Spray contractors and small drone builders keep asking us for a frame they can finish themselves. I want a kit for a six-rotor crop-spraying drone: frame with folding arms, landing gear, 16 litre tank, pump and power distribution. The buyer adds motors, speed controllers, flight controller, battery and nozzles. Plan on about 300 a year.

What they bolt on is fixed. Opposite rotor axes are 1650 mm apart. Their motor mounts clamp on a plain 40 mm round tube, need 55 mm of it, and put the rotor axis 35 mm past its end. A motor set weighs about 1 kg, 1.2 at most, and gives 150 N flat out. It then draws 75 A, in bursts of ten seconds or so; hover takes about 110 A for all six. The battery is two packs in series, 50 V, each 206 x 68 x 91 mm and 3 kg. The flight controller is about 45 x 35 mm, 24 mm high on its damping pads, and wants 5 V at 1 A.

It travels in a pickup. Folded and without motors it has to fit in a 1 m circle and stand no taller than 650 mm. One person unfolds it by hand, no tools, and an arm that's let go mustn't drop. Empty kit: 11 kg at most. The arms must take 1.5 times full thrust, and the gear a 3 g landing with everything full. The pump should give at least 4 L/min at 3 bar, and no more than 0.25 L may stay in the tank when it leans 10 degrees forward or sideways. It'll live in spray, dew and mud, so keep the electronics dry.

---

**Loads from the brief**

- Take-off mass: 16 kg liquid + 6 kg battery + 6 kg motor sets + about 9 kg kit = 37 kg, so hover takes about 60 N a rotor.
- Arm proof load: 1.5 x 150 = 225 N at the rotor axis.
- Full thrust lifts 900 N against 363 N of weight, 2.5 g. With the same factor of 1.5, everything hung on the frame sees 3.7 g.
- Landing: 37 kg x 3 g = 1090 N, or 272 N a leg.

**Design decisions**

1. **The arms fold down, at 393 mm from the centre.**
   - Folding sideways loses. Neighbouring hinges are 393 mm apart and the arm reaches 397 mm past its hinge, so an arm laid toward the next hinge would hit that joint. Thrust would also prise at an upright pin instead of shutting the joint.
   - Folded down, the arms reach 393 + 14 + 26.5 = 433.5 mm from the centre, 867 mm across. The rotor axis then hangs 114 mm over the floor.
   - A hinge 100 mm further in would leave it 14 mm up, with the motor on the ground. One 70 mm further out would break the 1 m circle.

2. **The hinge pin lies under the arm, so thrust shuts the joint.**
   - The pin is 14 mm below the arm's axis. Lift presses the faces together above it. With the pin on top, the lock would carry the lift.
   - At proof the joint sees 225 N x 0.432 m = 97 N m. Over about 33 mm from pin to the upper faces that is 2.9 kN: 52 MPa in the 6 mm hardened pin, in double shear, and 61 MPa of bearing in the 8 mm tongue. 6061-T6 carries that, as it yields at about 275 MPa. Across the washers' gaps the pin also bends, with about 470 MPa, under half of its hardened steel's yield.

3. **A screw sleeve locks each arm.**
   - A hook latch would grip at one point and stand out where it can snag. The sleeve surrounds both halves with 0.1 mm of play a side, and its lip pulls the outer half home.
   - It leaves its M48 x 1.5 thread after 8 mm, 5.3 turns, then slides back to 28 mm in all. An O-ring resists shaking loose.
   - A 1.2 kg motor set pulls 5.1 N m about the hinge, and the arm adds about 0.3. Two squeezed polyurethane washers should brake about 5.8 N m. That margin is thin.

4. **Two plates 45 mm apart hold six cast roots.**
   - At proof, 225 N x 0.665 m over 47.5 mm puts 3.15 kN into each plate. A body half as deep would double it.
   - Two 6 mm dowels per root and plate take this: 1.58 kN each, 105 MPa of bearing in 2.5 mm 7075-T6.
   - Tubes run straight into the body would need clamp blocks. One A356 casting gives flat seats 45 mm apart for the two plates and a 40 mm round spigot. Its 1.8 mm wall sees 57 MPa at the neck. At 1,800 a year, investment casting suits it.

5. **The tank hangs under the body, between splayed legs.**
   - Sunk into the body, a 442 mm tank would need a body wider than 400 mm and push the hinges outward.
   - Upright legs that cleared the 326 mm wide tank would stand about 172 mm out, where the plate ends at 170. So the legs start 102 mm out and splay 20 degrees, passing the tank's top edge by about 3 mm.
   - They are 18 x 15 carbon tubes. At 3 g, 272 N x 173 mm gives 159 MPa at the socket mouth, without help from the cross bar.
   - Full tank, battery and pump weigh 24 kg, so each tank clamp carries about 220 N at 3.7 g.
   - Held by friction alone, the clamps could slip about 10 mm before the spreading legs and the tank's fixed width stopped them. So an M3 bolt goes through each clamp and its leg, and bears on the tube's two walls with 24 MPa. At 3 g the leg bends there with 272 N x 111 mm, 102 MPa on its inner and outer sides. The hole runs along the skid, between those sides, where bending leaves about 19 MPa at its edge, before the hole concentrates it.

6. **The tank floor falls to the outlet.** It slopes 13 degrees from the sides and 11 from the nose, so at a 10 degree lean it still runs toward the sump, though from the nose by only 1 degree. If moulded tanks warp by more, that slope must be made steeper. The tank is rotation moulded in HDPE, 3 mm thick. Its leaning filler neck is turned and spin welded, because a two-part mould can't release that thread.

7. **The battery sits on the tank.** The packs stand side by side, 136 mm wide between screw heads 156 mm apart, with about 120 mm of height for their 91. The tray's top lies 1 mm over the tank's, so the packs may overhang its ends.

8. **The power board and the flight controller live in a closed bay.**
   - Walls are bedded in sealant, the lid sits on sponge tape, foam bungs shut the roots, and two 2.5 mm weep holes let dew out.
   - Full thrust takes 6 x 75 = 450 A. The battery inlet is rated 250 A, 500 A peak; each arm socket 45 A, 90 A peak.
   - The rotors' supply has no fuse, since a blown one would drop the aircraft. Pulling the battery plug cuts all power.

**Bought parts, cables and hoses**

- Carbon tubes, hinge pins, screws, push-in fittings, strainer and battery inlet.
- A 24 V, 60 W diaphragm pump, 5 L/min at 3.5 bar. That is 29 W of liquid power.
- Hoses: 10 x 7 from tank to pump, 8 x 5.5 to a Y piece for the nozzle lines.
- Motor cables run inside the arms, through a 21 mm way over the hinge. The pump's lead leaves by a gland and is tied along one leg.

**Making**

- Plates, battery tray, pump bracket: laser cut aluminium. Side walls and controller shelf: routed phenolic laminate.
- Roots: cast, with seats milled and spigot turned.
- Hinge halves and sleeves: 6061, turned, then milled.
- Leg sockets, tees and clamps: 6061, milled. They share one slit collar, 24 mm outside and 18.1 mm bore.
- Necks: turned HDPE. Caps: turned PP. At 300 a year neither needs a mould.

**Assembly**

1. Fit leg sockets, gland, inlet, board and shelf to the bottom plate.
2. Screw on roots and posts, then walls and upper plate. Ream the dowel holes through plates and roots, press the dowels in, and fit the lid.
3. Pin each hinge with its washers, slide the sleeve on, bond and cross-pin the tube. Plug each root with its foam bung, then bond and pin the arm to it.
4. Dress the tank with necks, inserts, tray, outlet, pump and two clamps, finger tight.
5. Push in the legs, slide the tank up one pair, and add the other clamps, rails, cross bar, tees and skids.
6. Tighten the tank's screws and drill each leg through its tank clamp, which has swivelled to suit the tank. This takes a long bit, as the tank's side is only 17 mm from the hole's axis and would stop the chuck. Fit the through bolts, tighten the pinch screws and push on the foam. Tie down the pump's lead and screw on the filler cap.

For service, seven screws open the lid. With the shelf and its standoffs off and the leads freed, the board lifts out through a 164 mm hatch. The arms are bonded, so a broken tube means a new outer arm, changed at the hinge pin.

**Check against the brief**

The model that follows still lacks the two changes named under the weak spots, the T6 temper of the roots and the shorter shelf standoffs. All four hold up its release.

| Target | Verdict |
|---|---|
| 16 L | to be tested by filling; sized so that 16 L go in before the liquid closes the neck |
| 1650 mm, 40 mm tube, 55 mm grip | met: 2 x (790 + 35); 333 mm of bare tube |
| Folded in 1 m | met: 867 mm |
| Height 650 mm | met: 590 mm over the screw heads |
| 11 kg empty | to be tested; estimates run from 8.5 to 9.2 kg |
| No tools to unfold | met: sleeves turned by hand; raising an arm takes about 26 N at the rotor axis, 39 N with the washers doubled |
| Released arm stays up | missed: 5.8 against 5.4 N m with new, dry washers leaves nothing for wear and wet |
| 1.5 x full thrust | to be tested; worked stresses stay under half of yield, but for the roots' 57 MPa that takes A356 in the T6 temper, which the model doesn't specify yet and must |
| 3 g landing | to be tested by dropping |
| 4 L/min at 3 bar | met by the pump's rating, 5 L/min at 3.5 bar; nozzle lines are the buyer's |
| 0.25 L left at 10 degrees | to be tested; estimate 0.14 L nose down |
| Battery packs | met: 136 mm wide between heads 156 mm apart |
| Flight controller 24 mm high | met, narrowly: 25.1 mm, so a strap over it may be 1 mm thick at most; tolerances and the pads' travel come off that, so shorter shelf standoffs have to be worked out |
| 5 V, 1 A | met with nothing to spare: the board's second converter gives 1 A. If receiver and GPS come on top, the buyer needs a power module on the XT60 socket |
| 75 A a motor in bursts | within the connectors' peak ratings, 75 of 90 A and 450 of 500 A; ten seconds warm the leads by about 14 K and the board by under 20 K; the connectors' own heating to be tested |
| Dry electronics | to be tested with a hose |

**Weak spots: two to change, one I accept**

- The hinge washers will wear, and their margin is small. So that no arm drops on anyone, the tongue must be split round a third cheek of the fork, with a washer on both sides of each half: 2 x 5.8 = 11.6 N m. The fork's thinner cheeks have to be worked out, and so does a new stop for the fold, since the present one lies under the tongue's middle. The hold has to be tested with wet, worn washers.
- The outlet has no shut-off valve, so the tank must be emptied before the strainer comes out. Opened full, it would pour spray over the user, so a ball valve must follow the outlet, with the strainer moved behind it. The hose needs a longer way to take both, and the pump's suction has to be tested.
- Aluminium plates and cast roots weigh more than carbon ones would.

design.py (build123d, millimetres) builds the pieces and their assembly, and ends with product, the parts list, where each made piece names the folder of its shop programs. Its other words: bodies: what moves as one, the first standing still; joins: how the copies of a body hold; joints: a tree, each at 0 in the pose drawn; after: joints that move first; holds_by: the pair that keeps a setting, or hand, or load; stops: copies that meet at the end of a range; couples: gears, screws, belts and cables; cables: drawn only; order: each copy with the way it comes from, and how far; show: about six seconds of the product at work; comes_out: pulls right out; carries: the load of its use; yearly: how many are made in a year; spec: the ratings, loads, sizes and flows of such a product; turn: leaves its place by turning; drives: what moves each axis; tools: tool points with their payload; tolerances: datums, sizes and fits that matter, by piece. Part 1 of 2:

FILE: design.py
"""Frame kit of a six-arm crop sprayer: 1650 wheelbase, 16 litre tank, arms that fold down behind screw sleeves."""

import functools
from math import atan2, cos, degrees, hypot, radians, sin, tan

from build123d import *


UP = (Align.CENTER, Align.CENTER, Align.MIN)
DOWN = (Align.CENTER, Align.CENTER, Align.MAX)
CLEAR = {3: 3.4, 4: 4.5}  # clearance holes, ISO 273
INSIDE_R = 5.2  # inside corners of the milled fittings

# ---- Layout
ARM_ANGLES = range(0, 360, 60)
ARM_Z = 560
WHEELBASE = 1650  # the buyer's motor mounts stand 35 past the tube ends
TIP_R = 790
HINGE_R = 393

# ---- Body
BODY_R = 200  # centre to the flat at each arm
PLATE_T = 2.5
PLATE_CORNER = 5
TOP_T = 1.5
ROOT_W, ROOT_H = 52, 45
APOTHEM = BODY_R * cos(radians(30)) + ROOT_W / 2 * sin(radians(30))
FLOOR_Z, CEILING_Z = ARM_Z - ROOT_H / 2, ARM_Z + ROOT_H / 2
BELLY_Z = FLOOR_Z - PLATE_T
WALL_T, WALL_R, WALL_L = 1.5, 182, 149
WALL_TAB, WALL_TAB_PITCH, WALL_TAB_H, WALL_TAB_R = 16, 90, 2.2, 1.2
WALL_SLOT = (20, 1.9)
POST_D, POST_THREAD = 6, 10
ROOT_SCREW_X, ROOT_SCREW_Y = (-70, -10), 13  # from the flat
DOWEL_X, DOWEL_D, DOWEL_L, DOWEL_HOLE = -40, 6, 8, 5.99  # two in each plate take an arm's shear, 1050 N each at full thrust
WALL_POST_R = 168
BAY_POST = (90, 22)
HATCH_R, HATCH_CORNER = 82, 30  # in the upper plate, with a flat toward each arm; the board passes it
SEAL_R, SEAL_CORNER, SEAL, SEAL_GROOVE = 158, 30, (4, 2), (6, 1.4)  # sponge tape under the lid, squeezed 30%: width, height
WEEP_AT, WEEP_D = (70, -80), 2.5  # lets dew out of the floor and the bay breathe
AERIAL_HOLE, AERIAL_D = (-33, 142), 8
AERIAL_ROOM = 14  # for the grommet's inner flange
GROMMET_D, GROMMET_BORE, GROMMET_FLANGE, GROMMET_SKIN = 12, 5, 1.8, 0.8
SINK_D = 6.8  # for ISO 10642 M3

# ---- Arm root, from the flat outward
ROOT_IN, ROOT_ROUND = -78, 125  # the inner end
ROOT_DRAFT = 1
ROOT_ROWS = [(0, ROOT_W, ROOT_H, 5), (40, 48, 43, 9), (85, 42.5, 41, 16)]  # x, width, height, corner
ROOT_WALL, ROOT_END_BORE = 1.8, 35
ROOT_RIB = (9, 5.5)  # under each row of screws and dowels: width, depth from the outside
SPIGOT_X = 136  # from here on it is turned
BUNG_D, BUNG_L = 38, 10  # foam that shuts the root's end; the buyer slits it for his motor leads

# ---- Fold joint, from its split face outward
TUBE_D, TUBE_WALL, TUBE_EDGE = 40, 1.5, 0.4
SOCKET_D, SOCKET_BORE = 43.5, 40.2  # root and tube are bonded in with epoxy
FIXED_L, MOVING_L, WEB = 53, 64, 12
CABLE_WAY, CABLE_WAY_Z = 21, 5  # it passes over the knuckle
NOSE_D, NOSE_TIP_D = 46.2, 44
LOCK_THREAD, LOCK_PITCH, LOCK_BAND = 48, 1.5, (-17, -9)  # M48 x 1.5
COLLAR_L, COLLAR_RAMP, COLLAR_END_D = 22, 1.2, 45.4  # the ramp leads the O-ring on
PIN_D, PIN_L, PIN_DROP = 6, 24, 14
FORK_HOLE, TONGUE_HOLE = 5.99, 6.05  # reamed: the m6 pin is 0.004 to 0.022 tight in the fork and runs in the tongue; the locked sleeve covers its ends
KNUCKLE_R = 8
RELIEF, RELIEF_Z, STOP_L = 8.75, -5, 10.5  # at 90 degrees a flat under the tongue lies on the floor of the fork
TONGUE_W, TONGUE_CORNER = 8, 2.1
WASHER_D, WASHER_T, WASHER_SQUEEZE, WASHER_EDGE = 15, 2, 0.4, 0.6  # the pair brakes the fold with about 5.8 N m; an arm with its motor pulls 5.5 at most
FORK_GAP = TONGUE_W + 2 * (WASHER_T - WASHER_SQUEEZE)
TOOTH_W, TOOTH_GAP, TOOTH_DEPTH = 8, 8.2, KNUCKLE_R + 0.5
LUG_D, LUG_L, LUG_SCREW_Z, LUG_SEAT_D = 57, 8, -25, 6
LUG_SLIT_END = -46
CROSS_X = (-28, 58)  # cross pins of the fixed and the moving half
CROSS_D, CROSS_HOLE, CROSS_L, CROSS_THREAD, CROSS_DRILL = 6, 6.1, 42.4, 10, 13
TUBE_HOLE = 6.2  # in the arm tube and the root
SPOT_D, SPOT_Y = 8, 21.3
SLEEVE_D, SLEEVE_X, SLEEVE_END_D, SLEEVE_TAPER = 53, (-17, 26), 47.5, 4.5
SLEEVE_BORE, SLEEVE_LIP_D = 46.4, 43.7
SLEEVE_GROOVE, SLEEVE_GROOVE_D = (-8, -4), 48.4
O_RING, O_RING_GROOVE, O_RING_GROOVE_D = (46, 1.5), (16, 18), 48.7  # squeezed 17% on the collar, it keeps the sleeve from shaking loose
FLUTES, FLUTE_D, FLUTE_DEPTH, FLUTE_FROM = 24, 8, 0.7, -12
EDGE = 0.5  # lead-in chamfers
BUTTON_HEAD = {3: (5.7, 1.65, 2), 4: (7.6, 2.2, 2.5)}  # ISO 7380: head, height, key
SLEEVE_TRAVEL = CROSS_X[1] - BUTTON_HEAD[4][0] / 2 - SLEEVE_X[1]
FOLD = 90
ROOT_OUT = HINGE_R - WEB - BODY_R
TUBE_L = TIP_R - HINGE_R - WEB

# ---- Landing gear
LEG_D, LEG_WALL, LEG_L, SPLAY, LEG_Y = 18, 1.5, 535, 20, 78
SKID_X, SKID_L = 291, 548
FOAM_D, FOAM_L, FOAM_END, FOAM_BORE, FOAM_R = 30, 160, 6, 17.6, 4
SKID_Z = FOAM_D / 2
BAR_Y, BAR_Z, BAR_L, BAR_OFFSET = -20, 170, 544, 24  # the cross bar lies over the side rails
BAR_CAP = (21, 17.5, 16, 2)  # outside, bore, length, end wall
GRIP_D, GRIP_BORE = 24, 18.1  # the slit collar that all fittings share
EAR_W, EAR_R, EAR_CORNER, PINCH_R = 12, 19, 1.5, 15.5
SLIT_W, SLIT_SAW, SLIT_REACH, BLIND_REACH = 1.5, 40, 1.5, 4  # in a blind collar the saw reaches further in, so that the slit is long enough to close
SLIT_R, BLIND_SLIT_R = (GRIP_BORE / 2 - reach + SLIT_SAW / 2 for reach in (SLIT_REACH, BLIND_REACH))
BLOCK_W = 25
TEE_L, TEE_R, TEE_H, TEE_FLOOR, TEE_SCREW = 40, 10, 40, 11, 33
TEE_SLIT, TEE_BOLT, TEE_FLATS = 30, 20, 23  # where the saw's centre stops; the bolt through collar and tube, and the flats that seat it
FOOT_L, FOOT_T, FOOT_HOLES = 58, 8, (48, 13)
SOCKET_NECK, SOCKET_L, SOCKET_SCREW, SOCKET_SLIT, SOCKET_BOLT = 20, 48, 41, 35, 16
CROSS_CLAMP_H, BAR_SHOULDER, BAR_ROUND = 24, 11, 6
TANK_CLAMP_Z, TANK_CLAMP_H, TAB_T, TAB_PAST, TAB_ROOT = 321, 22, 6, 7, 12.5


def along_leg(z):
    return (z - SKID_Z) / cos(radians(SPLAY))


def leg_x(z):
    return SKID_X - (z - SKID_Z) * tan(radians(SPLAY))


SOCKET_FLOOR = along_leg(BELLY_Z) - TEE_FLOOR - LEG_L
RAIL_Z = BAR_Z - BAR_OFFSET
RAIL_X = leg_x(RAIL_Z)
RAIL_L = 2 * (LEG_Y - TEE_FLOOR)
END_HOLE, LEG_HOLE, TOP_HOLE = TEE_BOLT - TEE_FLOOR, along_leg(RAIL_Z) - TEE_FLOOR, LEG_L + SOCKET_FLOOR - SOCKET_BOLT
CLAMP_HOLE = along_leg(TANK_CLAMP_Z) - TEE_FLOOR  # along the skid, where a landing bends the leg least

# ---- Tank, from the middle of its parting plane
TANK_Z, TANK_WALL, TANK_R, TANK_BLEND, DENT_R = 320, 3, 12, 4.5, 6
TANK_TOP, TANK_BOTTOM = 90, -100
OUTLET_Y, SUMP, SIDE_FALL, NOSE_FALL = -64, 28, 13, 11  # the floor falls to a flat round the outlet
SUMP_Z = TANK_BOTTOM + TANK_R
TANK_SIDE, TANK_TAIL, TANK_NOSE = 151, -188, 230  # inside the edge radius
SHOULDER_Y, NOSE_Z, NOSE_LEAN = 165, 22, 6  # from the shoulder the parting line climbs to the nose
TANK_FACETS = [  # a point, the heading of the facet and how far it looks up; each is mirrored
    ((TANK_SIDE, 0, 0), 0, 18), ((TANK_SIDE, 0, 0), 0, -2),
    ((0, TANK_TAIL, 0), -90, 6), ((0, TANK_TAIL, 0), -90, -3),
    ((TANK_SIDE, -164, 0), -45, 17), ((TANK_SIDE, -164, 0), -45, -3),
    ((TANK_SIDE, SHOULDER_Y, 0), 22, 26), ((TANK_SIDE, SHOULDER_Y, 0), 33, -8),
    ((0, TANK_NOSE, NOSE_Z), 90, NOSE_LEAN), ((0, TANK_NOSE, NOSE_Z), 90, -52),
    ((0, 92, TANK_TOP - TANK_R), 90, 82),
    ((0, -186, -24), -90, -56), ((45, -186, -24), -72, -55),
    ((SUMP, 0, SUMP_Z), 0, SIDE_FALL - 90), ((0, OUTLET_Y + SUMP, SUMP_Z), 90, NOSE_FALL - 90),
]
RECESS, RECESS_Y, RECESS_Z = (184, 174), -56, 79  # floor of the battery recess
GROOVE_W, GROOVE_Z = 10, 84
SCOOP, SCOOP_Y = (156, 160), 22
FILLER_AT, FILLER_LEAN, FILLER_D, FILLER_PITCH, FILLER_H = (0, 190, 63), 15, 70, 4, 26  # 16 litres go in before the liquid closes the neck
OUTLET_D, OUTLET_PITCH, OUTLET_H = 40, 2, 15
FILLER_BORE, OUTLET_BORE, NECK_FLANGE, NECK_SPIGOT = 58, 30, (5, 2.5), 3  # flange: width, thickness; spigot: wall and length
SEAT_X, SEAT_Z, POCKET_X, POCKET = 140, -5, 158, (60, 14)  # ledges that lie on the clamps' tabs
INSERT_D, INSERT_L, INSERT_HOLE = 5, 8, 9
TOP_INSERTS, NOSE_INSERT = [(50, 78), (114, -12), (27, -173)], (18, 8)
GASKET_T, GASKET_SQUEEZE = 2, 0.3
FILLER_GASKET, OUTLET_GASKET = (70.8, 58), (40, 24.5)
CAP_D, CAP_WALL, CAP_SKIRT, CAP_GROOVE = 88, 3, 20, (6, 70.4)  # the groove that ends the thread and holds the gasket
CAP_SCALLOPS, CAP_SCALLOP_D, CAP_SCALLOP_DEPTH = 12, 24, 1.2
CAP_RIB, CAP_HUB, CAP_RIM, CAP_PANEL_R, CAP_EDGE = (2, 1.5), 16, 78, 2.2, 1
VALVE_DISC, VALVE_STEM, VALVE_BULB, VALVE_WELL = (14, 1), (3, 2), (4.2, 2), 6  # diameter, height
VENTS, VENT_D, VENT_R = 4, 2, 5  # under the valve's disc: air comes in, liquid stays in
CAP_TURNS = 5
DRAIN_D, DRAIN_FLOOR, DRAIN_SKIRT, DRAIN_GROOVE = 58, 8, 13, (4, 40.4)
DRAIN_LOBES, DRAIN_SCALLOP_D, DRAIN_SCALLOP_DEPTH = 6, 20, 5  # a grip for wet gloves
PORT_D, PORT_PITCH, PORT_L = 13.16, 1.337, 7  # G1/4
STRAINER_D, STRAINER_H, STRAINER_FLANGE, STRAINER_SEAT = 24, 55, (30, 1), 30.2  # 35 of it stand in the liquid

# ---- Battery tray; it takes the buyer's two 6S 22 Ah packs, 206 x 68 x 91, on edge between its screws
TRAY, TRAY_T, TRAY_R, TRAY_LIFT = (188, 178), 2, 6, 10  # its top stands over the tank's, so that the packs may overhang it
TRAY_HOLES = [(82, 43), (82, -76)]
TRAY_ROWS, TRAY_SLOT, TRAY_PITCH, TRAY_COLUMNS = (70, 16, -38), (22, 4.2), 7, 22
TRAY_WEB, TRAY_LONE_SLOT = 2.5, (22, 5.5)  # the webs beside the middle pair are so much wider; one slot of each row stands alone
STRAP_SLOT, STRAP_AT = (46, 3.2), (48, -66)
HANDLE, HANDLE_Y = (22, 10), -79
SHRINK_SLOT = (7.5, 4.5)  # screws into the tank pass through slots, as its shrinkage varies

# ---- Pump and hoses
PUMP_UP, PUMP_HEAD, PUMP_HEAD_X, PUMP_CAN = 84, 48, (8, 52), (46, -56)  # it hangs so far up the floor's slope
PUMP_FOOT, PUMP_HOLES, PUMP_ENTRY = 4, (64, 60), (-4, -12)
PORT_OFFSET, PORT_BOSS, PORT_DEPTH, VALVE_X = 12, (3.5, 22), 18, 42
ROTOR, ROTOR_SHAFT, ROTOR_X = (35, 22), (5, 50), -26
BRACKET, BRACKET_T, BRACKET_R, BRACKET_HOLES, BRACKET_WINDOW = (140, 74), 5, 6, (122, 58), (100, 44)
ELBOW_D, ELBOW_AXIS, ELBOW_REACH, ELBOW_INSERT, ELBOW_HEX, ELBOW_BORE = 18, 16.5, 27, 21, (16, 5.5), 7
SUCTION, DELIVERY, DELIVERY_L = (10, 7), (8, 5.5), 44
SPLITTER_D, SPLITTER_ARM = 14, 22
OUTLET_Z = TANK_Z + TANK_BOTTOM - OUTLET_H
DRAIN_Z = OUTLET_Z - (GASKET_T - GASKET_SQUEEZE)
HOSE_Z = DRAIN_Z - DRAIN_FLOOR - ELBOW_AXIS
PORT_X = PUMP_HEAD_X[1] + PORT_BOSS[1]

# ---- Electrics
BOARD_R, BOARD_T, BOARD_CORNER, BOARD_LIFT, BOARD_HOLES, BOARD_HOLE_D = 72, 2.4, 6, 6, (52, 40), 3.2
SHELF, SHELF_T, SHELF_R, SHELF_LIFT, SHELF_SLOT, STANDOFF_AF = (64, 52), 2, 5, 12, (16, 3.2), 5.5
BATTERY_PAD_X, BATTERY_PAD_Y, BATTERY_LEAD_D = (9, 18), 34, 8.5  # two 6 AWG leads a pole
PUMP_PLUG, THROTTLE_PLUG, CONTROLLER_PLUG = (0, -66), (-6, -55), (-54, 31)
BATTERY_VOLTS, PUMP_VOLTS, PUMP_WATTS, CONTROLLER_VOLTS, CONTROLLER_AMPS = 50.4, 24, 60, 5, 1
RATED_AMPS = 250  # without a time limit; hover takes 110 A at 59 N a rotor, and bursts of full thrust, 150 N a rotor, take 450 A
INLET_Y, INLET, INLET_FLANGE, INLET_HOLES, INLET_HIGH, INLET_PIN = 120, (44, 20), (64, 26, 4), 54, (9, 12), 12
GLAND_AT, GLAND_HOLE, GLAND_THREAD, GLAND_AF, GLAND_H, GLAND_NUT = (-104, -42), 16.2, (16, 1.5, 8), 19, 22, (22, 5)  # M16 x 1.5: the lead's plugs pass hole and nut
LEAD_D, TIE, TIE_HEAD = 5, (3.6, 1.2), (4.6, 6.2, 6.4)
TIE_Z, TIE_X = (455, 215), -165


def mirrored(points):
    return [(s * x, y) for x, y in points for s in (1, -1)]


def corners(width, length):
    return mirrored([(width / 2, length / 2), (width / 2, -length / 2)])


def turned(x, y, angle):
    a = radians(angle)
    return x * cos(a) - y * sin(a), x * sin(a) + y * cos(a)


ROOT_SCREWS, ROOT_DOWELS = [(x, s * ROOT_SCREW_Y) for x in ROOT_SCREW_X for s in (1, -1)], [(DOWEL_X, s * ROOT_SCREW_Y) for s in (1, -1)]
DOWELS = [turned(BODY_R + x, y, a) for a in ARM_ANGLES for x, y in ROOT_DOWELS]
POSTS = [turned(WALL_POST_R, 0, a + 30) for a in ARM_ANGLES] + corners(2 * BAY_POST[0], 2 * BAY_POST[1])
FRAME_SCREWS = [turned(BODY_R + x, y, a) for a in ARM_ANGLES for x, y in ROOT_SCREWS] + POSTS
TOP_SCREWS = mirrored([turned(BODY_R + ROOT_SCREW_X[1], -ROOT_SCREW_Y, a) for a in (-60, 0, 60)]) + [(-BAY_POST[0], BAY_POST[1])]
SUNK_SCREWS = [p for p in FRAME_SCREWS if all(abs(p[0] - x) + abs(p[1] - y) > 1 for x, y in TOP_SCREWS)]
FOOT_SCREWS = [(x + dx, y + dy) for x, y in corners(2 * leg_x(BELLY_Z), 2 * LEG_Y) for dx, dy in corners(*FOOT_HOLES)]
INLET_SCREWS = mirrored([(INLET_HOLES / 2, INLET_Y)])
WALL_SLOTS = [Rot(0, 0, a + 30) * Pos(WALL_R, s * WALL_TAB_PITCH / 2) * Rot(0, 0, 90) for a in ARM_ANGLES for s in (1, -1)]
TRAY_X = sorted(s * ((k + 0.5) * TRAY_PITCH + (TRAY_WEB if k else 0)) for k in range(TRAY_COLUMNS // 2) for s in (1, -1))
FILLER = Plane(Pos(*FILLER_AT) * Rot(-FILLER_LEAN, 0, 0))
OUTLET = Plane(Pos(0, OUTLET_Y, TANK_BOTTOM) * Rot(180, 0, 0))
TRAY_SEATS = [Pos(x, RECESS_Y + y, RECESS_Z) for x, y in mirrored(TRAY_HOLES)]
CLAMP_SEATS = [Pos(x, y, SEAT_Z) * Rot(180, 0, 0) for x, y in corners(2 * SEAT_X, 2 * LEG_Y)]
PUMP_SEAT = Pos(0, OUTLET_Y + SUMP, SUMP_Z) * Rot(NOSE_FALL, 0, 0) * Pos(0, PUMP_UP, -TANK_R)
BRACKET_SEATS = [PUMP_SEAT * Pos(x, y) * Rot(180, 0, 0) for x, y in corners(*BRACKET_HOLES)]
NOSE_SEATS = [Pos(x, TANK_NOSE, NOSE_Z) * Rot(NOSE_LEAN - 90, 0, 0) * Pos(0, -up, TANK_R) for x, up in mirrored([NOSE_INSERT])]
INSERT_SEATS = TRAY_SEATS + CLAMP_SEATS + BRACKET_SEATS + [Pos(x, y, TANK_TOP) for x, y in mirrored(TOP_INSERTS)] + NOSE_SEATS


# ================================================================ Body


def plate_outline():
    with BuildSketch() as outline:
        RegularPolygon(APOTHEM, 6, major_radius=False)
        RegularPolygon(BODY_R, 6, major_radius=False, rotation=30, mode=Mode.INTERSECT)
        fillet(outline.vertices(), PLATE_CORNER)
    return outline.sketch


def rounded_hexagon(apothem, corner, rotation=0):
    with BuildSketch() as outline:
        RegularPolygon(apothem, 6, major_radius=False, rotation=rotation)
        fillet(outline.vertices(), corner)
    return outline.sketch


def seal_band(width):
    """A closed band along the line of the lid's seal."""
    with BuildSketch() as band:
        add(rounded_hexagon(SEAL_R + width / 2, SEAL_CORNER + width / 2))
        add(rounded_hexagon(SEAL_R - width / 2, SEAL_CORNER - width / 2), mode=Mode.SUBTRACT)
    return band.sketch


def make_bottom_plate():
    with BuildPart() as plate:
        with BuildSketch():
            add(plate_outline())
            with Locations(*FRAME_SCREWS, *corners(*BOARD_HOLES), *INLET_SCREWS):
                Circle(CLEAR[3] / 2, mode=Mode.SUBTRACT)
            with Locations(*DOWELS):
                Circle(DOWEL_HOLE / 2, mode=Mode.SUBTRACT)
            with Locations(*mirrored([WEEP_AT])):
                Circle(WEEP_D / 2, mode=Mode.SUBTRACT)
            with Locations(*FOOT_SCREWS):
                Circle(CLEAR[4] / 2, mode=Mode.SUBTRACT)
            with Locations(*WALL_SLOTS):
                SlotOverall(*WALL_SLOT, mode=Mode.SUBTRACT)
            with Locations(GLAND_AT):
                Circle(GLAND_HOLE / 2, mode=Mode.SUBTRACT)
            with Locations((0, INLET_Y)):
                SlotOverall(INLET[0] + 0.6, INLET[1] + 0.6, mode=Mode.SUBTRACT)
        extrude(amount=PLATE_T)
    return plate.part


def make_upper_plate():  # ties the roots together under the top plate
    with BuildPart() as plate:
        with BuildSketch():
            add(plate_outline())
            add(rounded_hexagon(HATCH_R, HATCH_CORNER, 30), mode=Mode.SUBTRACT)
            with Locations(*DOWELS):
                Circle(DOWEL_HOLE / 2, mode=Mode.SUBTRACT)
            with Locations(*TOP_SCREWS):
                Circle(CLEAR[3] / 2, mode=Mode.SUBTRACT)
            with Locations(*WALL_SLOTS):
                SlotOverall(*WALL_SLOT, mode=Mode.SUBTRACT)
            with Locations(AERIAL_HOLE):
                Circle(AERIAL_ROOM / 2, mode=Mode.SUBTRACT)
        extrude(amount=PLATE_T)
        with Locations(*[(x, y, PLATE_T) for x, y in SUNK_SCREWS]):
            CounterSinkHole(CLEAR[3] / 2, SINK_D / 2, PLATE_T, 90)
        with BuildSketch(Plane.XY.offset(PLATE_T)):
            add(seal_band(SEAL_GROOVE[0]))
        extrude(amount=-SEAL_GROOVE[1], mode=Mode.SUBTRACT)
    return plate.part


def make_top_plate():
    with BuildPart() as plate:
        with BuildSketch():
            add(plate_outline())
            with Locations(*TOP_SCREWS):
                Circle(CLEAR[3] / 2, mode=Mode.SUBTRACT)
            with Locations(AERIAL_HOLE):
                Circle(AERIAL_D / 2, mode=Mode.SUBTRACT)
        extrude(amount=TOP_T)
    return plate.part


def make_side_wall():  # bedded all round in polyurethane sealant, which fills its slots and the corners at the roots
    height = ROOT_H - 0.3
    with BuildPart() as wall:
        with BuildSketch() as outline:
            Rectangle(WALL_L, height)
            with GridLocations(WALL_TAB_PITCH, 0, 2, 1):
                Rectangle(WALL_TAB, height + 2 * WALL_TAB_H)
            fillet(outline.vertices().filter_by(lambda v: abs(v.X) < WALL_L / 2 - 1 and abs(v.Y) < height / 2 + 1), WALL_TAB_R)
        extrude(amount=WALL_T)
    return wall.part


def make_shelf():  # for the buyer's flight controller, up to 24 high with its damping pads
    with BuildPart() as shelf:
        with BuildSketch():
            RectangleRounded(*SHELF, SHELF_R)
            with Locations(*corners(*BOARD_HOLES)):
                Circle(CLEAR[3] / 2, mode=Mode.SUBTRACT)
            with GridLocations(BOARD_HOLES[0], 0, 2, 1):
                SlotOverall(*SHELF_SLOT, rotation=90, mode=Mode.SUBTRACT)
        extrude(amount=SHELF_T)
    return shelf.part


def make_power_board():  # one flat faces each arm
    with BuildPart() as board:
        with BuildSketch():
            add(rounded_hexagon(BOARD_R, BOARD_CORNER, 30))
            with Locations(*corners(*BOARD_HOLES)):
                Circle(BOARD_HOLE_D / 2, mode=Mode.SUBTRACT)
        extrude(amount=BOARD_T)
    return board.part


# ================================================================ Arms


def root_section(x, width, height, corner, draft):
    """A rounded rectangle across the arm, whose sides lean in from the mould's parting."""
    lean = height / 2 * tan(radians(draft))
    side, top = width / 2, height / 2
    with BuildSketch(Plane.YZ.offset(x)) as section:
        Polygon((side, 0), (side - lean, top), (lean - side, top), (-side, 0), (lean - side, -top), (side - lean, -top), align=None)
        fillet(section.vertices().filter_by(lambda v: abs(v.Y) > 1), corner)
    return section.sketch


def round_section(x, d):
    """A circle in as many arcs as the rounded rectangle has edges."""
    joints = (0, 5, 85, 95, 175, 180, 185, 265, 275, 355, 360)
    with BuildSketch(Plane.YZ.offset(x)) as section:
        with BuildLine():
            for a, b in zip(joints, joints[1:]):
                CenterArc((0, 0), d / 2, a, b - a)
        make_face()
    return section.sketch


@functools.cache
def root_skin():
    with BuildPart() as skin:
        loft([*(root_section(*row, ROOT_DRAFT) for row in ROOT_ROWS), round_section(ROOT_ROUND, TUBE_D)])
        extrude(root_section(*ROOT_ROWS[0], ROOT_DRAFT), amount=-ROOT_IN, dir=(-1, 0, 0))
        with BuildSketch(Plane.YZ.offset(ROOT_ROUND)):
            Circle(TUBE_D / 2)
        extrude(amount=ROOT_OUT - ROOT_ROUND)
        chamfer(skin.faces().sort_by(Axis.X)[-1].edges(), 2 * EDGE)
    return skin.part


@functools.cache
def root_core():
    """The room in the root: its ribs run outward until the narrowing wall takes them up."""
    rows = [(x, width - 2 * ROOT_WALL, height - 2 * ROOT_WALL, corner - ROOT_WALL) for x, width, height, corner in ROOT_ROWS]
    neck = TUBE_D - 2 * ROOT_WALL
    with BuildPart() as core:
        loft([*(root_section(*row, ROOT_DRAFT) for row in rows), round_section(ROOT_ROUND, neck)])
        extrude(root_section(*rows[0], ROOT_DRAFT), amount=-ROOT_IN, dir=(-1, 0, 0))
        loft([round_section(ROOT_ROUND, neck), round_section(ROOT_OUT, ROOT_END_BORE)])
        with BuildSketch(Plane.YZ.offset(ROOT_IN)):
            with GridLocations(2 * ROOT_SCREW_Y, ROOT_H, 2, 2):
                RectangleRounded(ROOT_RIB[0], 2 * ROOT_RIB[1], 1)
        extrude(amount=ROOT_ROUND - ROOT_IN, mode=Mode.SUBTRACT)
    return core.part


def make_arm_root():
    with BuildPart() as root:
        add(root_skin())
        add(root_core(), mode=Mode.SUBTRACT)
        with Locations(*ROOT_SCREWS):
            Cylinder(3 / 2, 2 * ROOT_H, mode=Mode.SUBTRACT)
        with Locations(*ROOT_DOWELS):
            Cylinder(DOWEL_HOLE / 2, 2 * ROOT_H, mode=Mode.SUBTRACT)
        with Locations((HINGE_R + CROSS_X[0] - BODY_R, 0, 0)):
            Cylinder(TUBE_HOLE / 2, 2 * TUBE_D, rotation=(90, 0, 0), mode=Mode.SUBTRACT)
    return root.part


def turn_about_x(profile):
    """Revolves a list of (x, diameter) into the part being built."""
    with BuildSketch() as section:
        Polygon(*[(x, d / 2) for x, d in profile], align=None)
    revolve(section.sketch, Axis.X)


def cut_cross_hole(x):
    """The way of a cross pin through a socket, with a flat for the screw head on each side."""
    with Locations(Location((x, 0, 0), (90, 0, 0))):
        Cylinder(CROSS_HOLE / 2, 2 * SOCKET_D, mode=Mode.SUBTRACT)
    with Locations(Location((x, SPOT_Y, 0), (-90, 0, 0)), Location((x, -SPOT_Y, 0), (90, 0, 0))):
        Cylinder(SPOT_D / 2, 2, align=UP, mode=Mode.SUBTRACT)


def cut_pinch_hole(place):
    """An M3 screw across a slit: clear on the side that the place's z points to, tapped on the other."""
    with Locations(place):
        Cylinder(CLEAR[3] / 2, EAR_W, align=UP, mode=Mode.SUBTRACT)
        Cylinder(3 / 2, EAR_W, align=DOWN, mode=Mode.SUBTRACT)


def cut_slit(plane, start, end):
    """What a slitting saw leaves when its centre runs from start to end."""
    with BuildSketch(plane, mode=Mode.PRIVATE) as kerf:
        SlotCenterPoint(((start[0] + end[0]) / 2, (start[1] + end[1]) / 2), end, SLIT_SAW)
    extrude(kerf.sketch, amount=SLIT_W / 2, both=True, mode=Mode.SUBTRACT)


def knuckle_profile():
    """Seen along the pin: what stands out past the split face, on either side of it."""
    with BuildSketch(Plane.XZ) as profile:
        with Locations((0, -PIN_DROP)):
            Circle(KNUCKLE_R)
    return profile.sketch


def cut_cable_way():
    with Locations((0, 0, CABLE_WAY_Z)):
        Cylinder(CABLE_WAY / 2, 3 * WEB, rotation=(0, 90, 0), mode=Mode.SUBTRACT)


def lug_outline():
    """The fixed socket with its pinch lug, seen along the arm."""
    with BuildSketch() as outline:
        Circle(SOCKET_D / 2)
        Rectangle(EAR_W, LUG_D / 2 + 1, align=(Align.CENTER, Align.MAX))
        fillet(outline.vertices().filter_by(lambda v: -SOCKET_D / 2 < v.Y < -1), INSIDE_R)
    return outline.sketch


def fork_reliefs():
    """Seen along the arm: the room beside and between the fork's cheeks."""
    with BuildSketch() as reliefs:
        with Locations(*mirrored([(PIN_L / 2 + SOCKET_D / 4, RELIEF_Z - SOCKET_D / 4)])):
            RectangleRounded(SOCKET_D / 2, SOCKET_D / 2, INSIDE_R)
        Rectangle(FORK_GAP, LUG_D / 2, align=(Align.CENTER, Align.MAX))
    return reliefs.sketch


FIXED_OUTSIDE = [
    (KNUCKLE_R, NOSE_TIP_D), (0, NOSE_D), (LOCK_BAND[1], NOSE_D), (LOCK_BAND[1] - 0.9, LOCK_THREAD), (LOCK_BAND[0], LOCK_THREAD),
    (LOCK_BAND[0], SOCKET_D), (LUG_L - FIXED_L, SOCKET_D), (LUG_L - FIXED_L, LUG_D), (-FIXED_L, LUG_D)]
FIXED_INSIDE = [(-FIXED_L, SOCKET_BORE + 2 * EDGE), (EDGE - FIXED_L, SOCKET_BORE), (-WEB, SOCKET_BORE), (-WEB, 0), (KNUCKLE_R, 0)]
LUG_SLIT_Z = BLIND_REACH - SOCKET_BORE / 2 - SLIT_SAW / 2
LUG_SCREW = Location((LUG_L / 2 - FIXED_L, 0, LUG_SCREW_Z), (-90, 0, 0))


def make_fixed_hinge():
    with BuildPart() as half:
        turn_about_x(FIXED_OUTSIDE + FIXED_INSIDE)
        cut_cable_way()
        with BuildSketch(Plane.YZ.offset(-FIXED_L)):  # all of the end ring goes but the pinch lug
            Circle(LUG_D)
            add(lug_outline(), mode=Mode.SUBTRACT)
        extrude(amount=LUG_L, mode=Mode.SUBTRACT)
        with BuildSketch(Plane.XZ):  # the split face, round the knuckle
            Rectangle(2 * KNUCKLE_R, LUG_D, align=(Align.MIN, Align.CENTER))
            add(Plane.XZ.to_local_coords(knuckle_profile()), mode=Mode.SUBTRACT)
        extrude(amount=LUG_D, both=True, mode=Mode.SUBTRACT)
        with BuildSketch(Plane.YZ.offset(-RELIEF)):
            add(fork_reliefs())
        extrude(amount=RELIEF + KNUCKLE_R, mode=Mode.SUBTRACT)
        with BuildSketch(Plane.YZ):  # notch for the tooth
            Rectangle(TOOTH_GAP, LUG_D / 2, align=(Align.CENTER, Align.MIN))
        extrude(amount=-TOOTH_DEPTH, mode=Mode.SUBTRACT)
        with Locations(Location((0, 0, -PIN_DROP), (90, 0, 0))):
            Cylinder(FORK_HOLE / 2, SOCKET_D, mode=Mode.SUBTRACT)
        cut_cross_hole(CROSS_X[0])
        cut_pinch_hole(LUG_SCREW)
        with Locations(LUG_SCREW * Pos(0, 0, EAR_W / 2)):
            Cylinder(LUG_SEAT_D / 2, EAR_W, align=UP, mode=Mode.SUBTRACT)
        cut_slit(Plane.XZ, (-FIXED_L - SLIT_SAW, LUG_SLIT_Z), (LUG_SLIT_END, LUG_SLIT_Z))
    return half.part


MOVING_OUTSIDE = [
    (-KNUCKLE_R, NOSE_TIP_D), (2 * EDGE, NOSE_D), (COLLAR_L - COLLAR_RAMP, NOSE_D), (COLLAR_L, COLLAR_END_D), (COLLAR_L, SOCKET_D),
    (MOVING_L - EDGE, SOCKET_D), (MOVING_L, SOCKET_D - 2 * EDGE)]
MOVING_INSIDE = [(MOVING_L, SOCKET_BORE + 2 * EDGE), (MOVING_L - EDGE, SOCKET_BORE), (WEB, SOCKET_BORE), (WEB, 0), (-KNUCKLE_R, 0)]


def make_moving_hinge():
    with BuildPart() as half:
        turn_about_x(MOVING_OUTSIDE + MOVING_INSIDE)
        cut_cable_way()
        with BuildSketch(Plane.YZ):  # the split face, beside tooth and tongue
            Circle(LUG_D)
            Rectangle(TOOTH_W, LUG_D, align=(Align.CENTER, Align.MIN), mode=Mode.SUBTRACT)
            Rectangle(TONGUE_W, LUG_D, align=(Align.CENTER, Align.MAX), mode=Mode.SUBTRACT)
        extrude(amount=-KNUCKLE_R, mode=Mode.SUBTRACT)
        with BuildSketch(Plane.XZ):  # the tongue's round
            Rectangle(2 * KNUCKLE_R, LUG_D, align=(Align.MAX, Align.MAX))
            add(Plane.XZ.to_local_coords(knuckle_profile()), mode=Mode.SUBTRACT)
        extrude(amount=LUG_D, both=True, mode=Mode.SUBTRACT)
        with BuildSketch(Plane.YZ):  # room for the fork
            with Locations(*mirrored([(TONGUE_W / 2 + LUG_D / 4, RELIEF_Z - LUG_D / 4)])):
                RectangleRounded(LUG_D / 2, LUG_D / 2, TONGUE_CORNER)
        extrude(amount=RELIEF, mode=Mode.SUBTRACT)
        with Locations((STOP_L, 0, -PIN_DROP - RELIEF)):  # the stop's flat
            Box(LUG_D, LUG_D, EDGE, align=(Align.MAX, Align.CENTER, Align.MAX), mode=Mode.SUBTRACT)
        with Locations(Location((0, 0, -PIN_DROP), (90, 0, 0))):
            Cylinder(TONGUE_HOLE / 2, SOCKET_D, mode=Mode.SUBTRACT)
        cut_cross_hole(CROSS_X[1])
    return half.part


SLEEVE_OUTSIDE = [
    (SLEEVE_X[0], SLEEVE_D - 2 * EDGE), (SLEEVE_X[0] + EDGE, SLEEVE_D), (SLEEVE_X[1] - SLEEVE_TAPER, SLEEVE_D), (SLEEVE_X[1], SLEEVE_END_D)]
SLEEVE_INSIDE = [
    (SLEEVE_X[1], SLEEVE_LIP_D), (COLLAR_L, SLEEVE_LIP_D), (COLLAR_L, SLEEVE_BORE),
    (O_RING_GROOVE[1], SLEEVE_BORE), (O_RING_GROOVE[1], O_RING_GROOVE_D), (O_RING_GROOVE[0], O_RING_GROOVE_D), (O_RING_GROOVE[0], SLEEVE_BORE),
    (SLEEVE_GROOVE[1], SLEEVE_BORE), (SLEEVE_GROOVE[1], SLEEVE_GROOVE_D), (SLEEVE_GROOVE[0], SLEEVE_GROOVE_D), (SLEEVE_GROOVE[0], LOCK_THREAD), (SLEEVE_X[0], LOCK_THREAD)]
FLUTE_R = SLEEVE_D / 2 - FLUTE_DEPTH + FLUTE_D / 2


def make_lock_sleeve():
    with BuildPart() as sleeve:
        turn_about_x(SLEEVE_OUTSIDE + SLEEVE_INSIDE)
        with BuildSketch(Plane.YZ.offset(FLUTE_FROM)):
            with PolarLocations(FLUTE_R, FLUTES):
                Circle(FLUTE_D / 2)
        extrude(amount=SLEEVE_X[1] - FLUTE_FROM, mode=Mode.SUBTRACT)
    return sleeve.part


def make_cross_pin():
    with BuildPart() as pin:
        Cylinder(CROSS_D / 2, CROSS_L)
        chamfer(pin.edges().filter_by(GeomType.CIRCLE), 0.3)
        with Locations(*[Rot(a, 0, 0) * Pos(0, 0, CROSS_L / 2) for a in (0, 180)]):
            Cylinder(4 / 2, CROSS_THREAD, align=DOWN, mode=Mode.SUBTRACT)
            Cylinder(3.3 / 2, CROSS_DRILL, align=DOWN, mode=Mode.SUBTRACT)
    return pin.part


def tube(d, wall, start, end, holes=(), upright_holes=(), hole_d=CLEAR[3]):
    """Bought 3K carbon tube, cut to length; its holes are drilled through the fittings at assembly."""
    with BuildPart() as length:
        with BuildSketch(Plane.YZ.offset(start)):
            Circle(d / 2)
            Circle(d / 2 - wall, mode=Mode.SUBTRACT)
        extrude(amount=end - start)
        for x, lean in [(x, 90) for x in holes] + [(x, 0) for x in upright_holes]:
            with Locations((x, 0, 0)):
                Cylinder(hole_d / 2, 2 * d, rotation=(lean, 0, 0), mode=Mode.SUBTRACT)
    return length.part


def make_arm_tube():
    with BuildPart() as arm:
        add(tube(TUBE_D, TUBE_WALL, 0, TUBE_L, [CROSS_X[1] - WEB], hole_d=TUBE_HOLE))
        chamfer(arm.faces().filter_by(Plane.YZ).edges(), TUBE_EDGE)
    return arm.part


# ================================================================ Landing gear


def make_leg():
    return tube(LEG_D, LEG_WALL, 0, LEG_L, [END_HOLE, LEG_HOLE], [CLAMP_HOLE, TOP_HOLE])


def make_skid():
    return tube(LEG_D, LEG_WALL, -SKID_L / 2, SKID_L / 2, [-LEG_Y, LEG_Y])


def make_side_rail():
    return tube(LEG_D, LEG_WALL, -RAIL_L / 2, RAIL_L / 2, [END_HOLE - RAIL_L / 2, RAIL_L / 2 - END_HOLE])


def make_cross_bar():
    return tube(LEG_D, LEG_WALL, -BAR_L / 2, BAR_L / 2)


def make_skid_foam():
    with BuildPart() as foam:
        Cylinder(FOAM_D / 2, FOAM_L, align=UP)
        fillet(foam.edges().filter_by(GeomType.CIRCLE), FOAM_R)
        Cylinder(FOAM_BORE / 2, FOAM_L - FOAM_END, align=UP, mode=Mode.SUBTRACT)
    return foam.part


def collar_outline(back=0, back_w=EAR_W):
    """The ring round an 18 mm tube with its pinch ear toward +x, and an arm that reaches back toward -x."""
    with BuildSketch() as outline:
        Circle(GRIP_D / 2)
        Rectangle(EAR_R, EAR_W, align=(Align.MIN, Align.CENTER))
        if back:
            Rectangle(back, back_w, align=(Align.MAX, Align.CENTER))
        fillet(outline.vertices().filter_by(lambda v: abs(v.X) < GRIP_D / 2 and abs(abs(v.Y) - EAR_W / 2) < 0.01), INSIDE_R)
        fillet(outline.vertices().filter_by(lambda v: abs(v.X) > GRIP_D / 2 + INSIDE_R), EAR_CORNER)
    return outline.sketch


def cut_bore(mouth, depth, through=False):
    """The seat of an 18 mm tube, going in against the z of its mouth, with its lead-in."""
    ends = [mouth, mouth * Pos(0, 0, -depth) * Rot(180, 0, 0)]
    with Locations(mouth):
        Cylinder(GRIP_BORE / 2, depth, align=DOWN, mode=Mode.SUBTRACT)
    with Locations(*ends[:1 + through]):
        Cone(GRIP_BORE / 2, GRIP_BORE / 2 + EDGE, EDGE, align=DOWN, mode=Mode.SUBTRACT)


def pinch(z):
    return Location((PINCH_R, 0, z), (-90, 0, 0))


def tee_collar():
    with BuildSketch() as outline:
        add(collar_outline())
        Rectangle(TEE_L, TEE_FLATS, mode=Mode.INTERSECT)
    return outline.sketch


def make_tee():
    with BuildPart() as tee:
        Box(TEE_L, BLOCK_W, BLOCK_W)
        fillet(tee.edges().filter_by(Axis.X).group_by(Axis.Z)[0], TEE_R)
        extrude(tee_collar(), amount=TEE_H)
        cut_bore(Pos(0, 0, TEE_H), TEE_H - TEE_FLOOR)
        cut_bore(Location((TEE_L / 2, 0, 0), (0, 90, 0)), TEE_L)
        with Locations((0, 0, 0), (0, 0, TEE_BOLT)):
            Cylinder(CLEAR[3] / 2, 2 * BLOCK_W, rotation=(90, 0, 0), mode=Mode.SUBTRACT)
        cut_pinch_hole(pinch(TEE_SCREW))
        cut_slit(Plane.XZ, (BLIND_SLIT_R, TEE_H + SLIT_SAW), (BLIND_SLIT_R, TEE_SLIT))
    return tee.part


SOCKET_AXIS = Rot(0, 180 - SPLAY, 0)  # z runs down the leg, and the ear points inboard


def leg_socket_profile():
    """Foot and slanted block, seen along the skid."""
    with BuildSketch() as profile:
        with Locations(Rot(0, 0, SPLAY) * Pos(-BLOCK_W / 2 - (EAR_R - GRIP_D / 2), 0)):
            Rectangle(BLOCK_W + EAR_R - GRIP_D / 2, 2 * SOCKET_L, align=(Align.MIN, Align.CENTER))
        Rectangle(2 * FOOT_L, 2 * SOCKET_L, align=(Align.CENTER, Align.MIN), mode=Mode.SUBTRACT)
        Rectangle(FOOT_L, FOOT_T, align=(Align.CENTER, Align.MAX))
        fillet(profile.vertices().filter_by(lambda v: abs(v.Y + FOOT_T) < 0.01 and abs(v.X) < FOOT_L / 2 - 1), INSIDE_R)
        fillet(profile.vertices().filter_by(lambda v: abs(v.Y + FOOT_T) < 0.01 and abs(v.X) > FOOT_L / 2 - 1), EAR_CORNER)
    return profile.sketch


def make_leg_socket():
    with BuildPart() as socket:
        with BuildSketch(Plane.XZ):
            add(leg_socket_profile())
        extrude(amount=BLOCK_W / 2, both=True)
        with BuildSketch(Plane(SOCKET_AXIS).offset(SOCKET_NECK)):
            Circle(FOOT_L / 2)
            add(collar_outline(), mode=Mode.SUBTRACT)
        extrude(amount=SOCKET_L, mode=Mode.SUBTRACT)
        cut_bore(SOCKET_AXIS * Pos(0, 0, SOCKET_L), SOCKET_L - SOCKET_FLOOR)
        cut_pinch_hole(SOCKET_AXIS * pinch(SOCKET_SCREW))
        cut_slit(Plane(SOCKET_AXIS * Plane.XZ.location), (BLIND_SLIT_R, SOCKET_L + SLIT_SAW), (BLIND_SLIT_R, SOCKET_SLIT))
        with Locations(SOCKET_AXIS * Pos(0, 0, SOCKET_BOLT)):
            Cylinder(CLEAR[3] / 2, 2 * BLOCK_W, rotation=(90, 0, 0), mode=Mode.SUBTRACT)
        with Locations(*corners(*FOOT_HOLES)):
            Cylinder(4 / 2, FOOT_T + 2, align=DOWN, mode=Mode.SUBTRACT)
    return socket.part


BAR_PINCH = Pos(-BAR_OFFSET - PINCH_R, 0, 0)


def make_cross_clamp():
    """Two slit collars at right angles: the side rail runs along z, the cross bar along y."""
    shoulder = BAR_OFFSET + BAR_SHOULDER
    with BuildPart() as clamp:
        extrude(collar_outline(BAR_OFFSET + EAR_R, GRIP_D), amount=CROSS_CLAMP_H / 2, both=True)
        with BuildSketch(Plane.XZ) as side:
            Rectangle(2 * shoulder, CROSS_CLAMP_H)
            fillet(side.vertices().group_by(Axis.X)[0], BAR_ROUND)
            Rectangle(4 * shoulder, EAR_W)
        extrude(amount=GRIP_D, both=True, mode=Mode.INTERSECT)
        cut_bore(Pos(0, 0, CROSS_CLAMP_H / 2), CROSS_CLAMP_H, through=True)
        cut_bore(Location((-BAR_OFFSET, GRIP_D / 2, 0), (-90, 0, 0)), GRIP_D)
        cut_pinch_hole(pinch(0))
        cut_pinch_hole(BAR_PINCH)
        cut_slit(Plane.XZ, (SLIT_R, -SLIT_SAW), (SLIT_R, SLIT_SAW))
        cut_slit(Plane.XY, (-BAR_OFFSET - SLIT_R, -SLIT_SAW), (-BAR_OFFSET - SLIT_R, SLIT_SAW))
    return clamp.part


TAB_REACH = leg_x(TANK_CLAMP_Z) - SEAT_X
TAB_DROP = TANK_CLAMP_Z - TANK_Z - SEAT_Z
TAB_SEAT = Rot(0, SPLAY, 0) * Pos(-TAB_REACH, 0, -TAB_DROP)  # level once the clamp is on its leg
TAB_STOCK = 51


def tank_clamp_profile():
    """Ring and tab, seen along the skid."""
    with BuildSketch() as profile:
        with Locations((-TAB_ROOT, 0)):
            Rectangle(TAB_ROOT + EAR_R, TANK_CLAMP_H, align=(Align.MIN, Align.CENTER))
        with Locations(Rot(0, 0, -SPLAY) * Pos(-TAB_ROOT / 2, -TAB_DROP)):
            Rectangle(TAB_REACH + TAB_PAST - TAB_ROOT / 2, TAB_T, align=(Align.MAX, Align.MAX))
        fillet(profile.vertices().filter_by(lambda v: abs(v.X + TAB_ROOT) < 0.01).sort_by(Axis.Y)[2], INSIDE_R)
        fillet(profile.vertices().sort_by(Axis.X)[:2], EAR_CORNER)
        with BuildLine():  # a gusset under the tab
            Polyline((-TAB_ROOT, -TANK_CLAMP_H / 2), (-TAB_ROOT, -TAB_DROP), turned(-TAB_REACH + 2 * TAB_PAST, -TAB_DROP - TAB_T, -SPLAY), close=True)
        make_face()
    return profile.sketch


def make_tank_clamp():
    with BuildPart() as clamp:
        extrude(collar_outline(TAB_STOCK), amount=TANK_CLAMP_H / 2, both=True)
        with BuildSketch(Plane.XZ):
            add(tank_clamp_profile())
        extrude(amount=TEE_FLATS / 2, both=True, mode=Mode.INTERSECT)  # leaves flats for the bolt through collar and leg
        cut_bore(Pos(0, 0, TANK_CLAMP_H / 2), TANK_CLAMP_H, through=True)
        cut_pinch_hole(pinch(0))
        cut_slit(Plane.XZ, (SLIT_R, -SLIT_SAW), (SLIT_R, SLIT_SAW))
        Cylinder(CLEAR[3] / 2, 2 * GRIP_D, rotation=(90, 0, 0), mode=Mode.SUBTRACT)  # drilled on through the leg once the tank is in place
        with BuildSketch(Plane(TAB_SEAT)):  # the slot takes up the tank's width, and a swivel on the leg its length
            SlotOverall(*SHRINK_SLOT)
        extrude(amount=TAB_T + 1, both=True, mode=Mode.SUBTRACT)
    return clamp.part


# ================================================================ Tank


@functools.cache
def tank_block():
    """The faceted block inside the tank's edge radius."""
    with BuildPart() as block:
        with Locations((0, 0, TANK_BOTTOM + TANK_R)):
            Box(500, 500, TANK_TOP - TANK_BOTTOM - 2 * TANK_R, align=UP)
        for (x, y, z), heading, rise in TANK_FACETS:
            nx, ny = turned(cos(radians(rise)), 0, heading)
            for side in (1, -1) if x else (1,):
                split(bisect_by=Plane((side * x, y, z), z_dir=(side * nx, ny, sin(radians(rise)))), keep=Keep.BOTTOM)
    return block.part


def dent(floor, size, depth, draft, inset):
    """A rounded, drafted hollow that stands on the place of its floor; inset makes it larger, for the wall behind it."""
    spread = 2 * depth * tan(radians(draft))
    with BuildPart() as block:
        with BuildSketch(Plane(floor).offset(DENT_R)):
            Rectangle(*size)
        with BuildSketch(Plane(floor).offset(DENT_R + depth)):
            Rectangle(size[0] + spread, size[1] + spread)
        loft()
        offset(amount=DENT_R + inset, kind=Kind.ARC)
    return block.part


def tank_dents(inset):
    ledges = [Pos(x, y, SEAT_Z) * Rot(180, 0, 0) for x, y in corners(2 * POCKET_X, 2 * LEG_Y)]
    return [
        dent(Pos(0, RECESS_Y, RECESS_Z), (RECESS[0] + 2, RECESS[1] + 2), 30, 20, inset),
        dent(Pos(0, TANK_TAIL, GROOVE_Z), (GROOVE_W, 100), 30, 25, inset),
        dent(FILLER.location * Pos(0, SCOOP_Y), SCOOP, 40, 35, inset),
        *[dent(ledge, POCKET, 100, 4, inset) for ledge in ledges]]


@functools.cache
def tank_form(inset=0):
    """The tank's outside, or with inset the room in it."""
    with BuildPart() as form:
        add(tank_block())
        offset(amount=TANK_R - inset, kind=Kind.ARC)
        for hollow in tank_dents(inset):
            add(hollow, mode=Mode.SUBTRACT)
        fillet(creases(form.part), TANK_BLEND - inset)
        with BuildPart(mode=Mode.PRIVATE) as boss:
            Cylinder(INSERT_D / 2 + inset, 2 * (INSERT_HOLE + inset))
            if inset:
                fillet(boss.edges().filter_by(GeomType.CIRCLE), inset)
        with Locations(*INSERT_SEATS):
            add(boss.part, mode=Mode.SUBTRACT)
    return form.part


def creases(solid):
    """The edges at which two faces meet at an angle."""
    sides = {}
    for face in solid.faces():
        for edge in face.edges():
            sides.setdefault(edge, []).append(face.normal_at(edge @ 0.5))
    return [edge for edge, normals in sides.items() if len(normals) == 2 and normals[0].get_angle(normals[1]) > 2]


TANK_OPENINGS = [(FILLER, FILLER_BORE + 2 * NECK_SPIGOT), (OUTLET, OUTLET_BORE + 2 * NECK_SPIGOT)]


def make_tank():
    with BuildPart() as tank:
        add(tank_form())
        add(tank_form(TANK_WALL), mode=Mode.SUBTRACT)
        for face, d in TANK_OPENINGS:
            with Locations(face):
                Cylinder(d / 2, 4 * TANK_WALL, mode=Mode.SUBTRACT)
    return tank.part


def neck_profile(d, pitch, height, bore):
    """A spin-weld fitting as (z, diameter), from its rim round to its bore; the flange lies on z = 0."""
    root, flange, thick, spigot = d - 1.3 * pitch, d + 2 * NECK_FLANGE[0], NECK_FLANGE[1], bore + 2 * NECK_SPIGOT - 0.2
    return [
        (height, root), (height - 0.65 * pitch, d), (thick + 1.5 * pitch, d), (thick + 1.5 * pitch, root), (thick, root), (thick, flange),
        (0, flange), (0, spigot), (EDGE - NECK_SPIGOT, spigot), (-NECK_SPIGOT, spigot - 2 * EDGE), (-NECK_SPIGOT, bore), (height, bore)]


def turned_about_z(profile):
    with BuildPart() as part:
        with BuildSketch(Plane.XZ):
            Polygon(*[(d / 2, z) for z, d in profile], align=None)
        revolve(axis=Axis.Z)
    return part.part


FILLER_NECK = neck_profile(FILLER_D, FILLER_PITCH, FILLER_H, FILLER_BORE)
OUTLET_NECK = neck_profile(OUTLET_D, OUTLET_PITCH, OUTLET_H, OUTLET_BORE)


def make_filler_neck():  # M70 x 4, welded in, since the tank's two-part mould can't form a leaning thread
    return turned_about_z(FILLER_NECK)


def make_outlet_neck():  # M40 x 2
    return turned_about_z(OUTLET_NECK)


CAP_CROWN = CAP_WALL + CAP_RIB[1]
CAP_PROFILE = [
    (CAP_CROWN, VALVE_WELL), (CAP_CROWN, CAP_D - 2 * CAP_EDGE), (CAP_CROWN - CAP_EDGE, CAP_D), (EDGE - CAP_SKIRT, CAP_D), (-CAP_SKIRT, CAP_D - 2 * EDGE),
    (-CAP_SKIRT, FILLER_D), (-CAP_GROOVE[0], FILLER_D), (-CAP_GROOVE[0], CAP_GROOVE[1]), (0, CAP_GROOVE[1]),
    (0, VALVE_STEM[0]), (VALVE_STEM[1], VALVE_STEM[0]), (VALVE_STEM[1], VALVE_WELL)]
SCALLOP_R = CAP_D / 2 - CAP_SCALLOP_DEPTH + CAP_SCALLOP_D / 2


def cap_panels():
    """Four sunk panels leave a rim, a hub and a cross."""
    with BuildSketch() as panels:
        Circle(CAP_RIM / 2)
        Circle(CAP_HUB / 2, mode=Mode.SUBTRACT)
        with PolarLocations(0, 2, angular_range=180):
            Rectangle(CAP_D, CAP_RIB[0], mode=Mode.SUBTRACT)
        fillet(panels.vertices(), CAP_PANEL_R)
    return panels.sketch

def make_filler_cap():
    """Stands on the face that presses the gasket; its thread is M70 x 4."""
    with BuildPart() as cap:
        add(turned_about_z(CAP_PROFILE))
        with PolarLocations(SCALLOP_R, CAP_SCALLOPS, 180 / CAP_SCALLOPS):
            Cylinder(CAP_SCALLOP_D / 2, 2 * CAP_SKIRT, mode=Mode.SUBTRACT)
        with BuildSketch(Plane.XY.offset(CAP_WALL)):
            add(cap_panels())
        extrude(amount=CAP_RIB[1], mode=Mode.SUBTRACT)
        with PolarLocations(VENT_R, VENTS):
            Cylinder(VENT_D / 2, CAP_CROWN, align=UP, mode=Mode.SUBTRACT)
    return cap.part


DRAIN_PROFILE = [
    (DRAIN_FLOOR, PORT_D), (DRAIN_FLOOR, DRAIN_D - 2), (DRAIN_FLOOR - 1, DRAIN_D), (EDGE - DRAIN_SKIRT, DRAIN_D), (-DRAIN_SKIRT, DRAIN_D - 2 * EDGE),
    (-DRAIN_SKIRT, OUTLET_D), (-DRAIN_GROOVE[0], OUTLET_D), (-DRAIN_GROOVE[0], DRAIN_GROOVE[1]), (0, DRAIN_GROOVE[1]),
    (0, STRAINER_SEAT), (STRAINER_FLANGE[1], STRAINER_SEAT), (STRAINER_FLANGE[1], PORT_D)]
DRAIN_SCALLOP_R = DRAIN_D / 2 - DRAIN_SCALLOP_DEPTH + DRAIN_SCALLOP_D / 2


def make_outlet_cap():
    """M40 x 2 for the tank, G1/4 for the elbow. The strainer's flange passes the thread and lies in the floor, under the gasket."""
    with BuildPart() as cap:
        add(turned_about_z(DRAIN_PROFILE))
        with PolarLocations(DRAIN_SCALLOP_R, DRAIN_LOBES):
            Cylinder(DRAIN_SCALLOP_D / 2, 3 * DRAIN_SKIRT, mode=Mode.SUBTRACT)
    return cap.part


def ring(outside, bore, height):
    with BuildPart() as part:
        Cylinder(outside / 2, height, align=UP)
        Cylinder(bore / 2, height, align=UP, mode=Mode.SUBTRACT)
    return part.part


def make_filler_gasket():
    return ring(*FILLER_GASKET, GASKET_T)


def make_outlet_gasket():  # it bends to pass the cap's thread, and then keeps the strainer in
    return ring(*OUTLET_GASKET, GASKET_T)


def toward_middle(points):
    """Places whose x axes point straight away from the middle of the pattern."""
    middle = sum(y for _, y in points) / len(points)
    return [Pos(x, y) * Rot(0, 0, degrees(atan2(y - middle, x))) for x, y in points]


def make_battery_tray():
    with BuildPart() as tray:
        with BuildSketch():
            RectangleRounded(*TRAY, TRAY_R)
            with Locations(*[(x, y) for x in TRAY_X[2:] for y in TRAY_ROWS]):
                SlotOverall(*TRAY_SLOT, rotation=90, mode=Mode.SUBTRACT)
            with Locations(*[(TRAY_X[0], y) for y in TRAY_ROWS]):
                SlotOverall(*TRAY_LONE_SLOT, rotation=90, mode=Mode.SUBTRACT)
            with Locations(*mirrored([STRAP_AT])):
                SlotOverall(*STRAP_SLOT, mode=Mode.SUBTRACT)
            with Locations((0, HANDLE_Y)):
                SlotOverall(*HANDLE, mode=Mode.SUBTRACT)
            with Locations(*toward_middle(mirrored(TRAY_HOLES))):
                SlotOverall(*SHRINK_SLOT, mode=Mode.SUBTRACT)
        extrude(amount=TRAY_T)
    return tray.part


def make_pump_bracket():
    with BuildPart() as bracket:
        with BuildSketch():
            RectangleRounded(*BRACKET, BRACKET_R)
            RectangleRounded(*BRACKET_WINDOW, BRACKET_R, mode=Mode.SUBTRACT)
            with Locations(*toward_middle(corners(*BRACKET_HOLES))):
                SlotOverall(*SHRINK_SLOT, mode=Mode.SUBTRACT)
            with Locations(*corners(*PUMP_HOLES)):
                Circle(3 / 2, mode=Mode.SUBTRACT)
        extrude(amount=BRACKET_T)
    return bracket.part


# ================================================================ Bought units

SUCTION_PORT, DELIVERY_PORT = (PORT_OFFSET, 0), (-PORT_OFFSET, 0)  # y and z on the pump's head
ALONG_X = (0, 90, 0)
BRACKET_AT = Pos(0, 0, TANK_Z) * PUMP_SEAT * Pos(0, 0, -BRACKET_T)
PUMP = BRACKET_AT * Pos(0, 0, -PUMP_HEAD / 2)
_, HOSE_RUN, HOSE_RISE = (PUMP * Pos(0, *SUCTION_PORT)).position - (0, OUTLET_Y, HOSE_Z)


def make_pump():
    """Head with two push-in ports, motor can and feet; the shaft lies along x."""
    can, tail = PUMP_CAN
    with BuildPart() as pump:
        with BuildSketch(Plane.YZ.offset(PUMP_HEAD_X[0])):
            RectangleRounded(PUMP_HEAD, PUMP_HEAD, 6)
        extrude(amount=PUMP_HEAD_X[1] - PUMP_HEAD_X[0])
        with Locations(Location((tail, 0, 0), ALONG_X)):
            Cylinder(can / 2, PUMP_HEAD_X[0] - tail, align=UP)
        fillet(pump.faces().sort_by(Axis.X)[0].edges(), 3)
        with BuildSketch(Plane.XY.offset(PUMP_HEAD / 2)):
            with GridLocations(PUMP_HOLES[0], 0, 2, 1):
                SlotOverall(PUMP_HOLES[1] + 10, 10, rotation=90)
            with Locations(*corners(*PUMP_HOLES)):
                Circle(CLEAR[3] / 2, mode=Mode.SUBTRACT)
        extrude(amount=-PUMP_FOOT)
        for port, (d, bore) in ((SUCTION_PORT, SUCTION), (DELIVERY_PORT, DELIVERY)):
            with Locations(Location((PORT_X, *port), ALONG_X)):
                Cylinder(d / 2 + PORT_BOSS[0], PORT_BOSS[1], align=DOWN)
                Cylinder(d / 2, PORT_DEPTH, align=DOWN, mode=Mode.SUBTRACT)
                Cylinder(bore / 2, PORT_X - VALVE_X, align=DOWN, mode=Mode.SUBTRACT)
        with Locations(Location((VALVE_X, 0, 0), ALONG_X)):  # the diaphragm's chamber
            Cylinder(can / 2 - 4, 6, mode=Mode.SUBTRACT)
        with Locations(Location((ROTOR_X, 0, 0), ALONG_X)):
            Cylinder(ROTOR[0] / 2 + 1, ROTOR[1] + 2, mode=Mode.SUBTRACT)
            Cylinder(ROTOR_SHAFT[0] / 2 + 0.02, ROTOR_SHAFT[1] + 0.2, mode=Mode.SUBTRACT)
        with Locations(Location((tail, *PUMP_ENTRY), ALONG_X)):  # the lead's way to the windings
            Cylinder(LEAD_D / 2 + 0.1, ROTOR_X - tail, align=UP, mode=Mode.SUBTRACT)
    return pump.part


def make_pump_rotor():
    with BuildPart() as rotor:
        with Locations(Location((ROTOR_X, 0, 0), ALONG_X)):
            Cylinder(ROTOR[0] / 2, ROTOR[1])
            Cylinder(ROTOR_SHAFT[0] / 2, ROTOR_SHAFT[1])
    return rotor.part
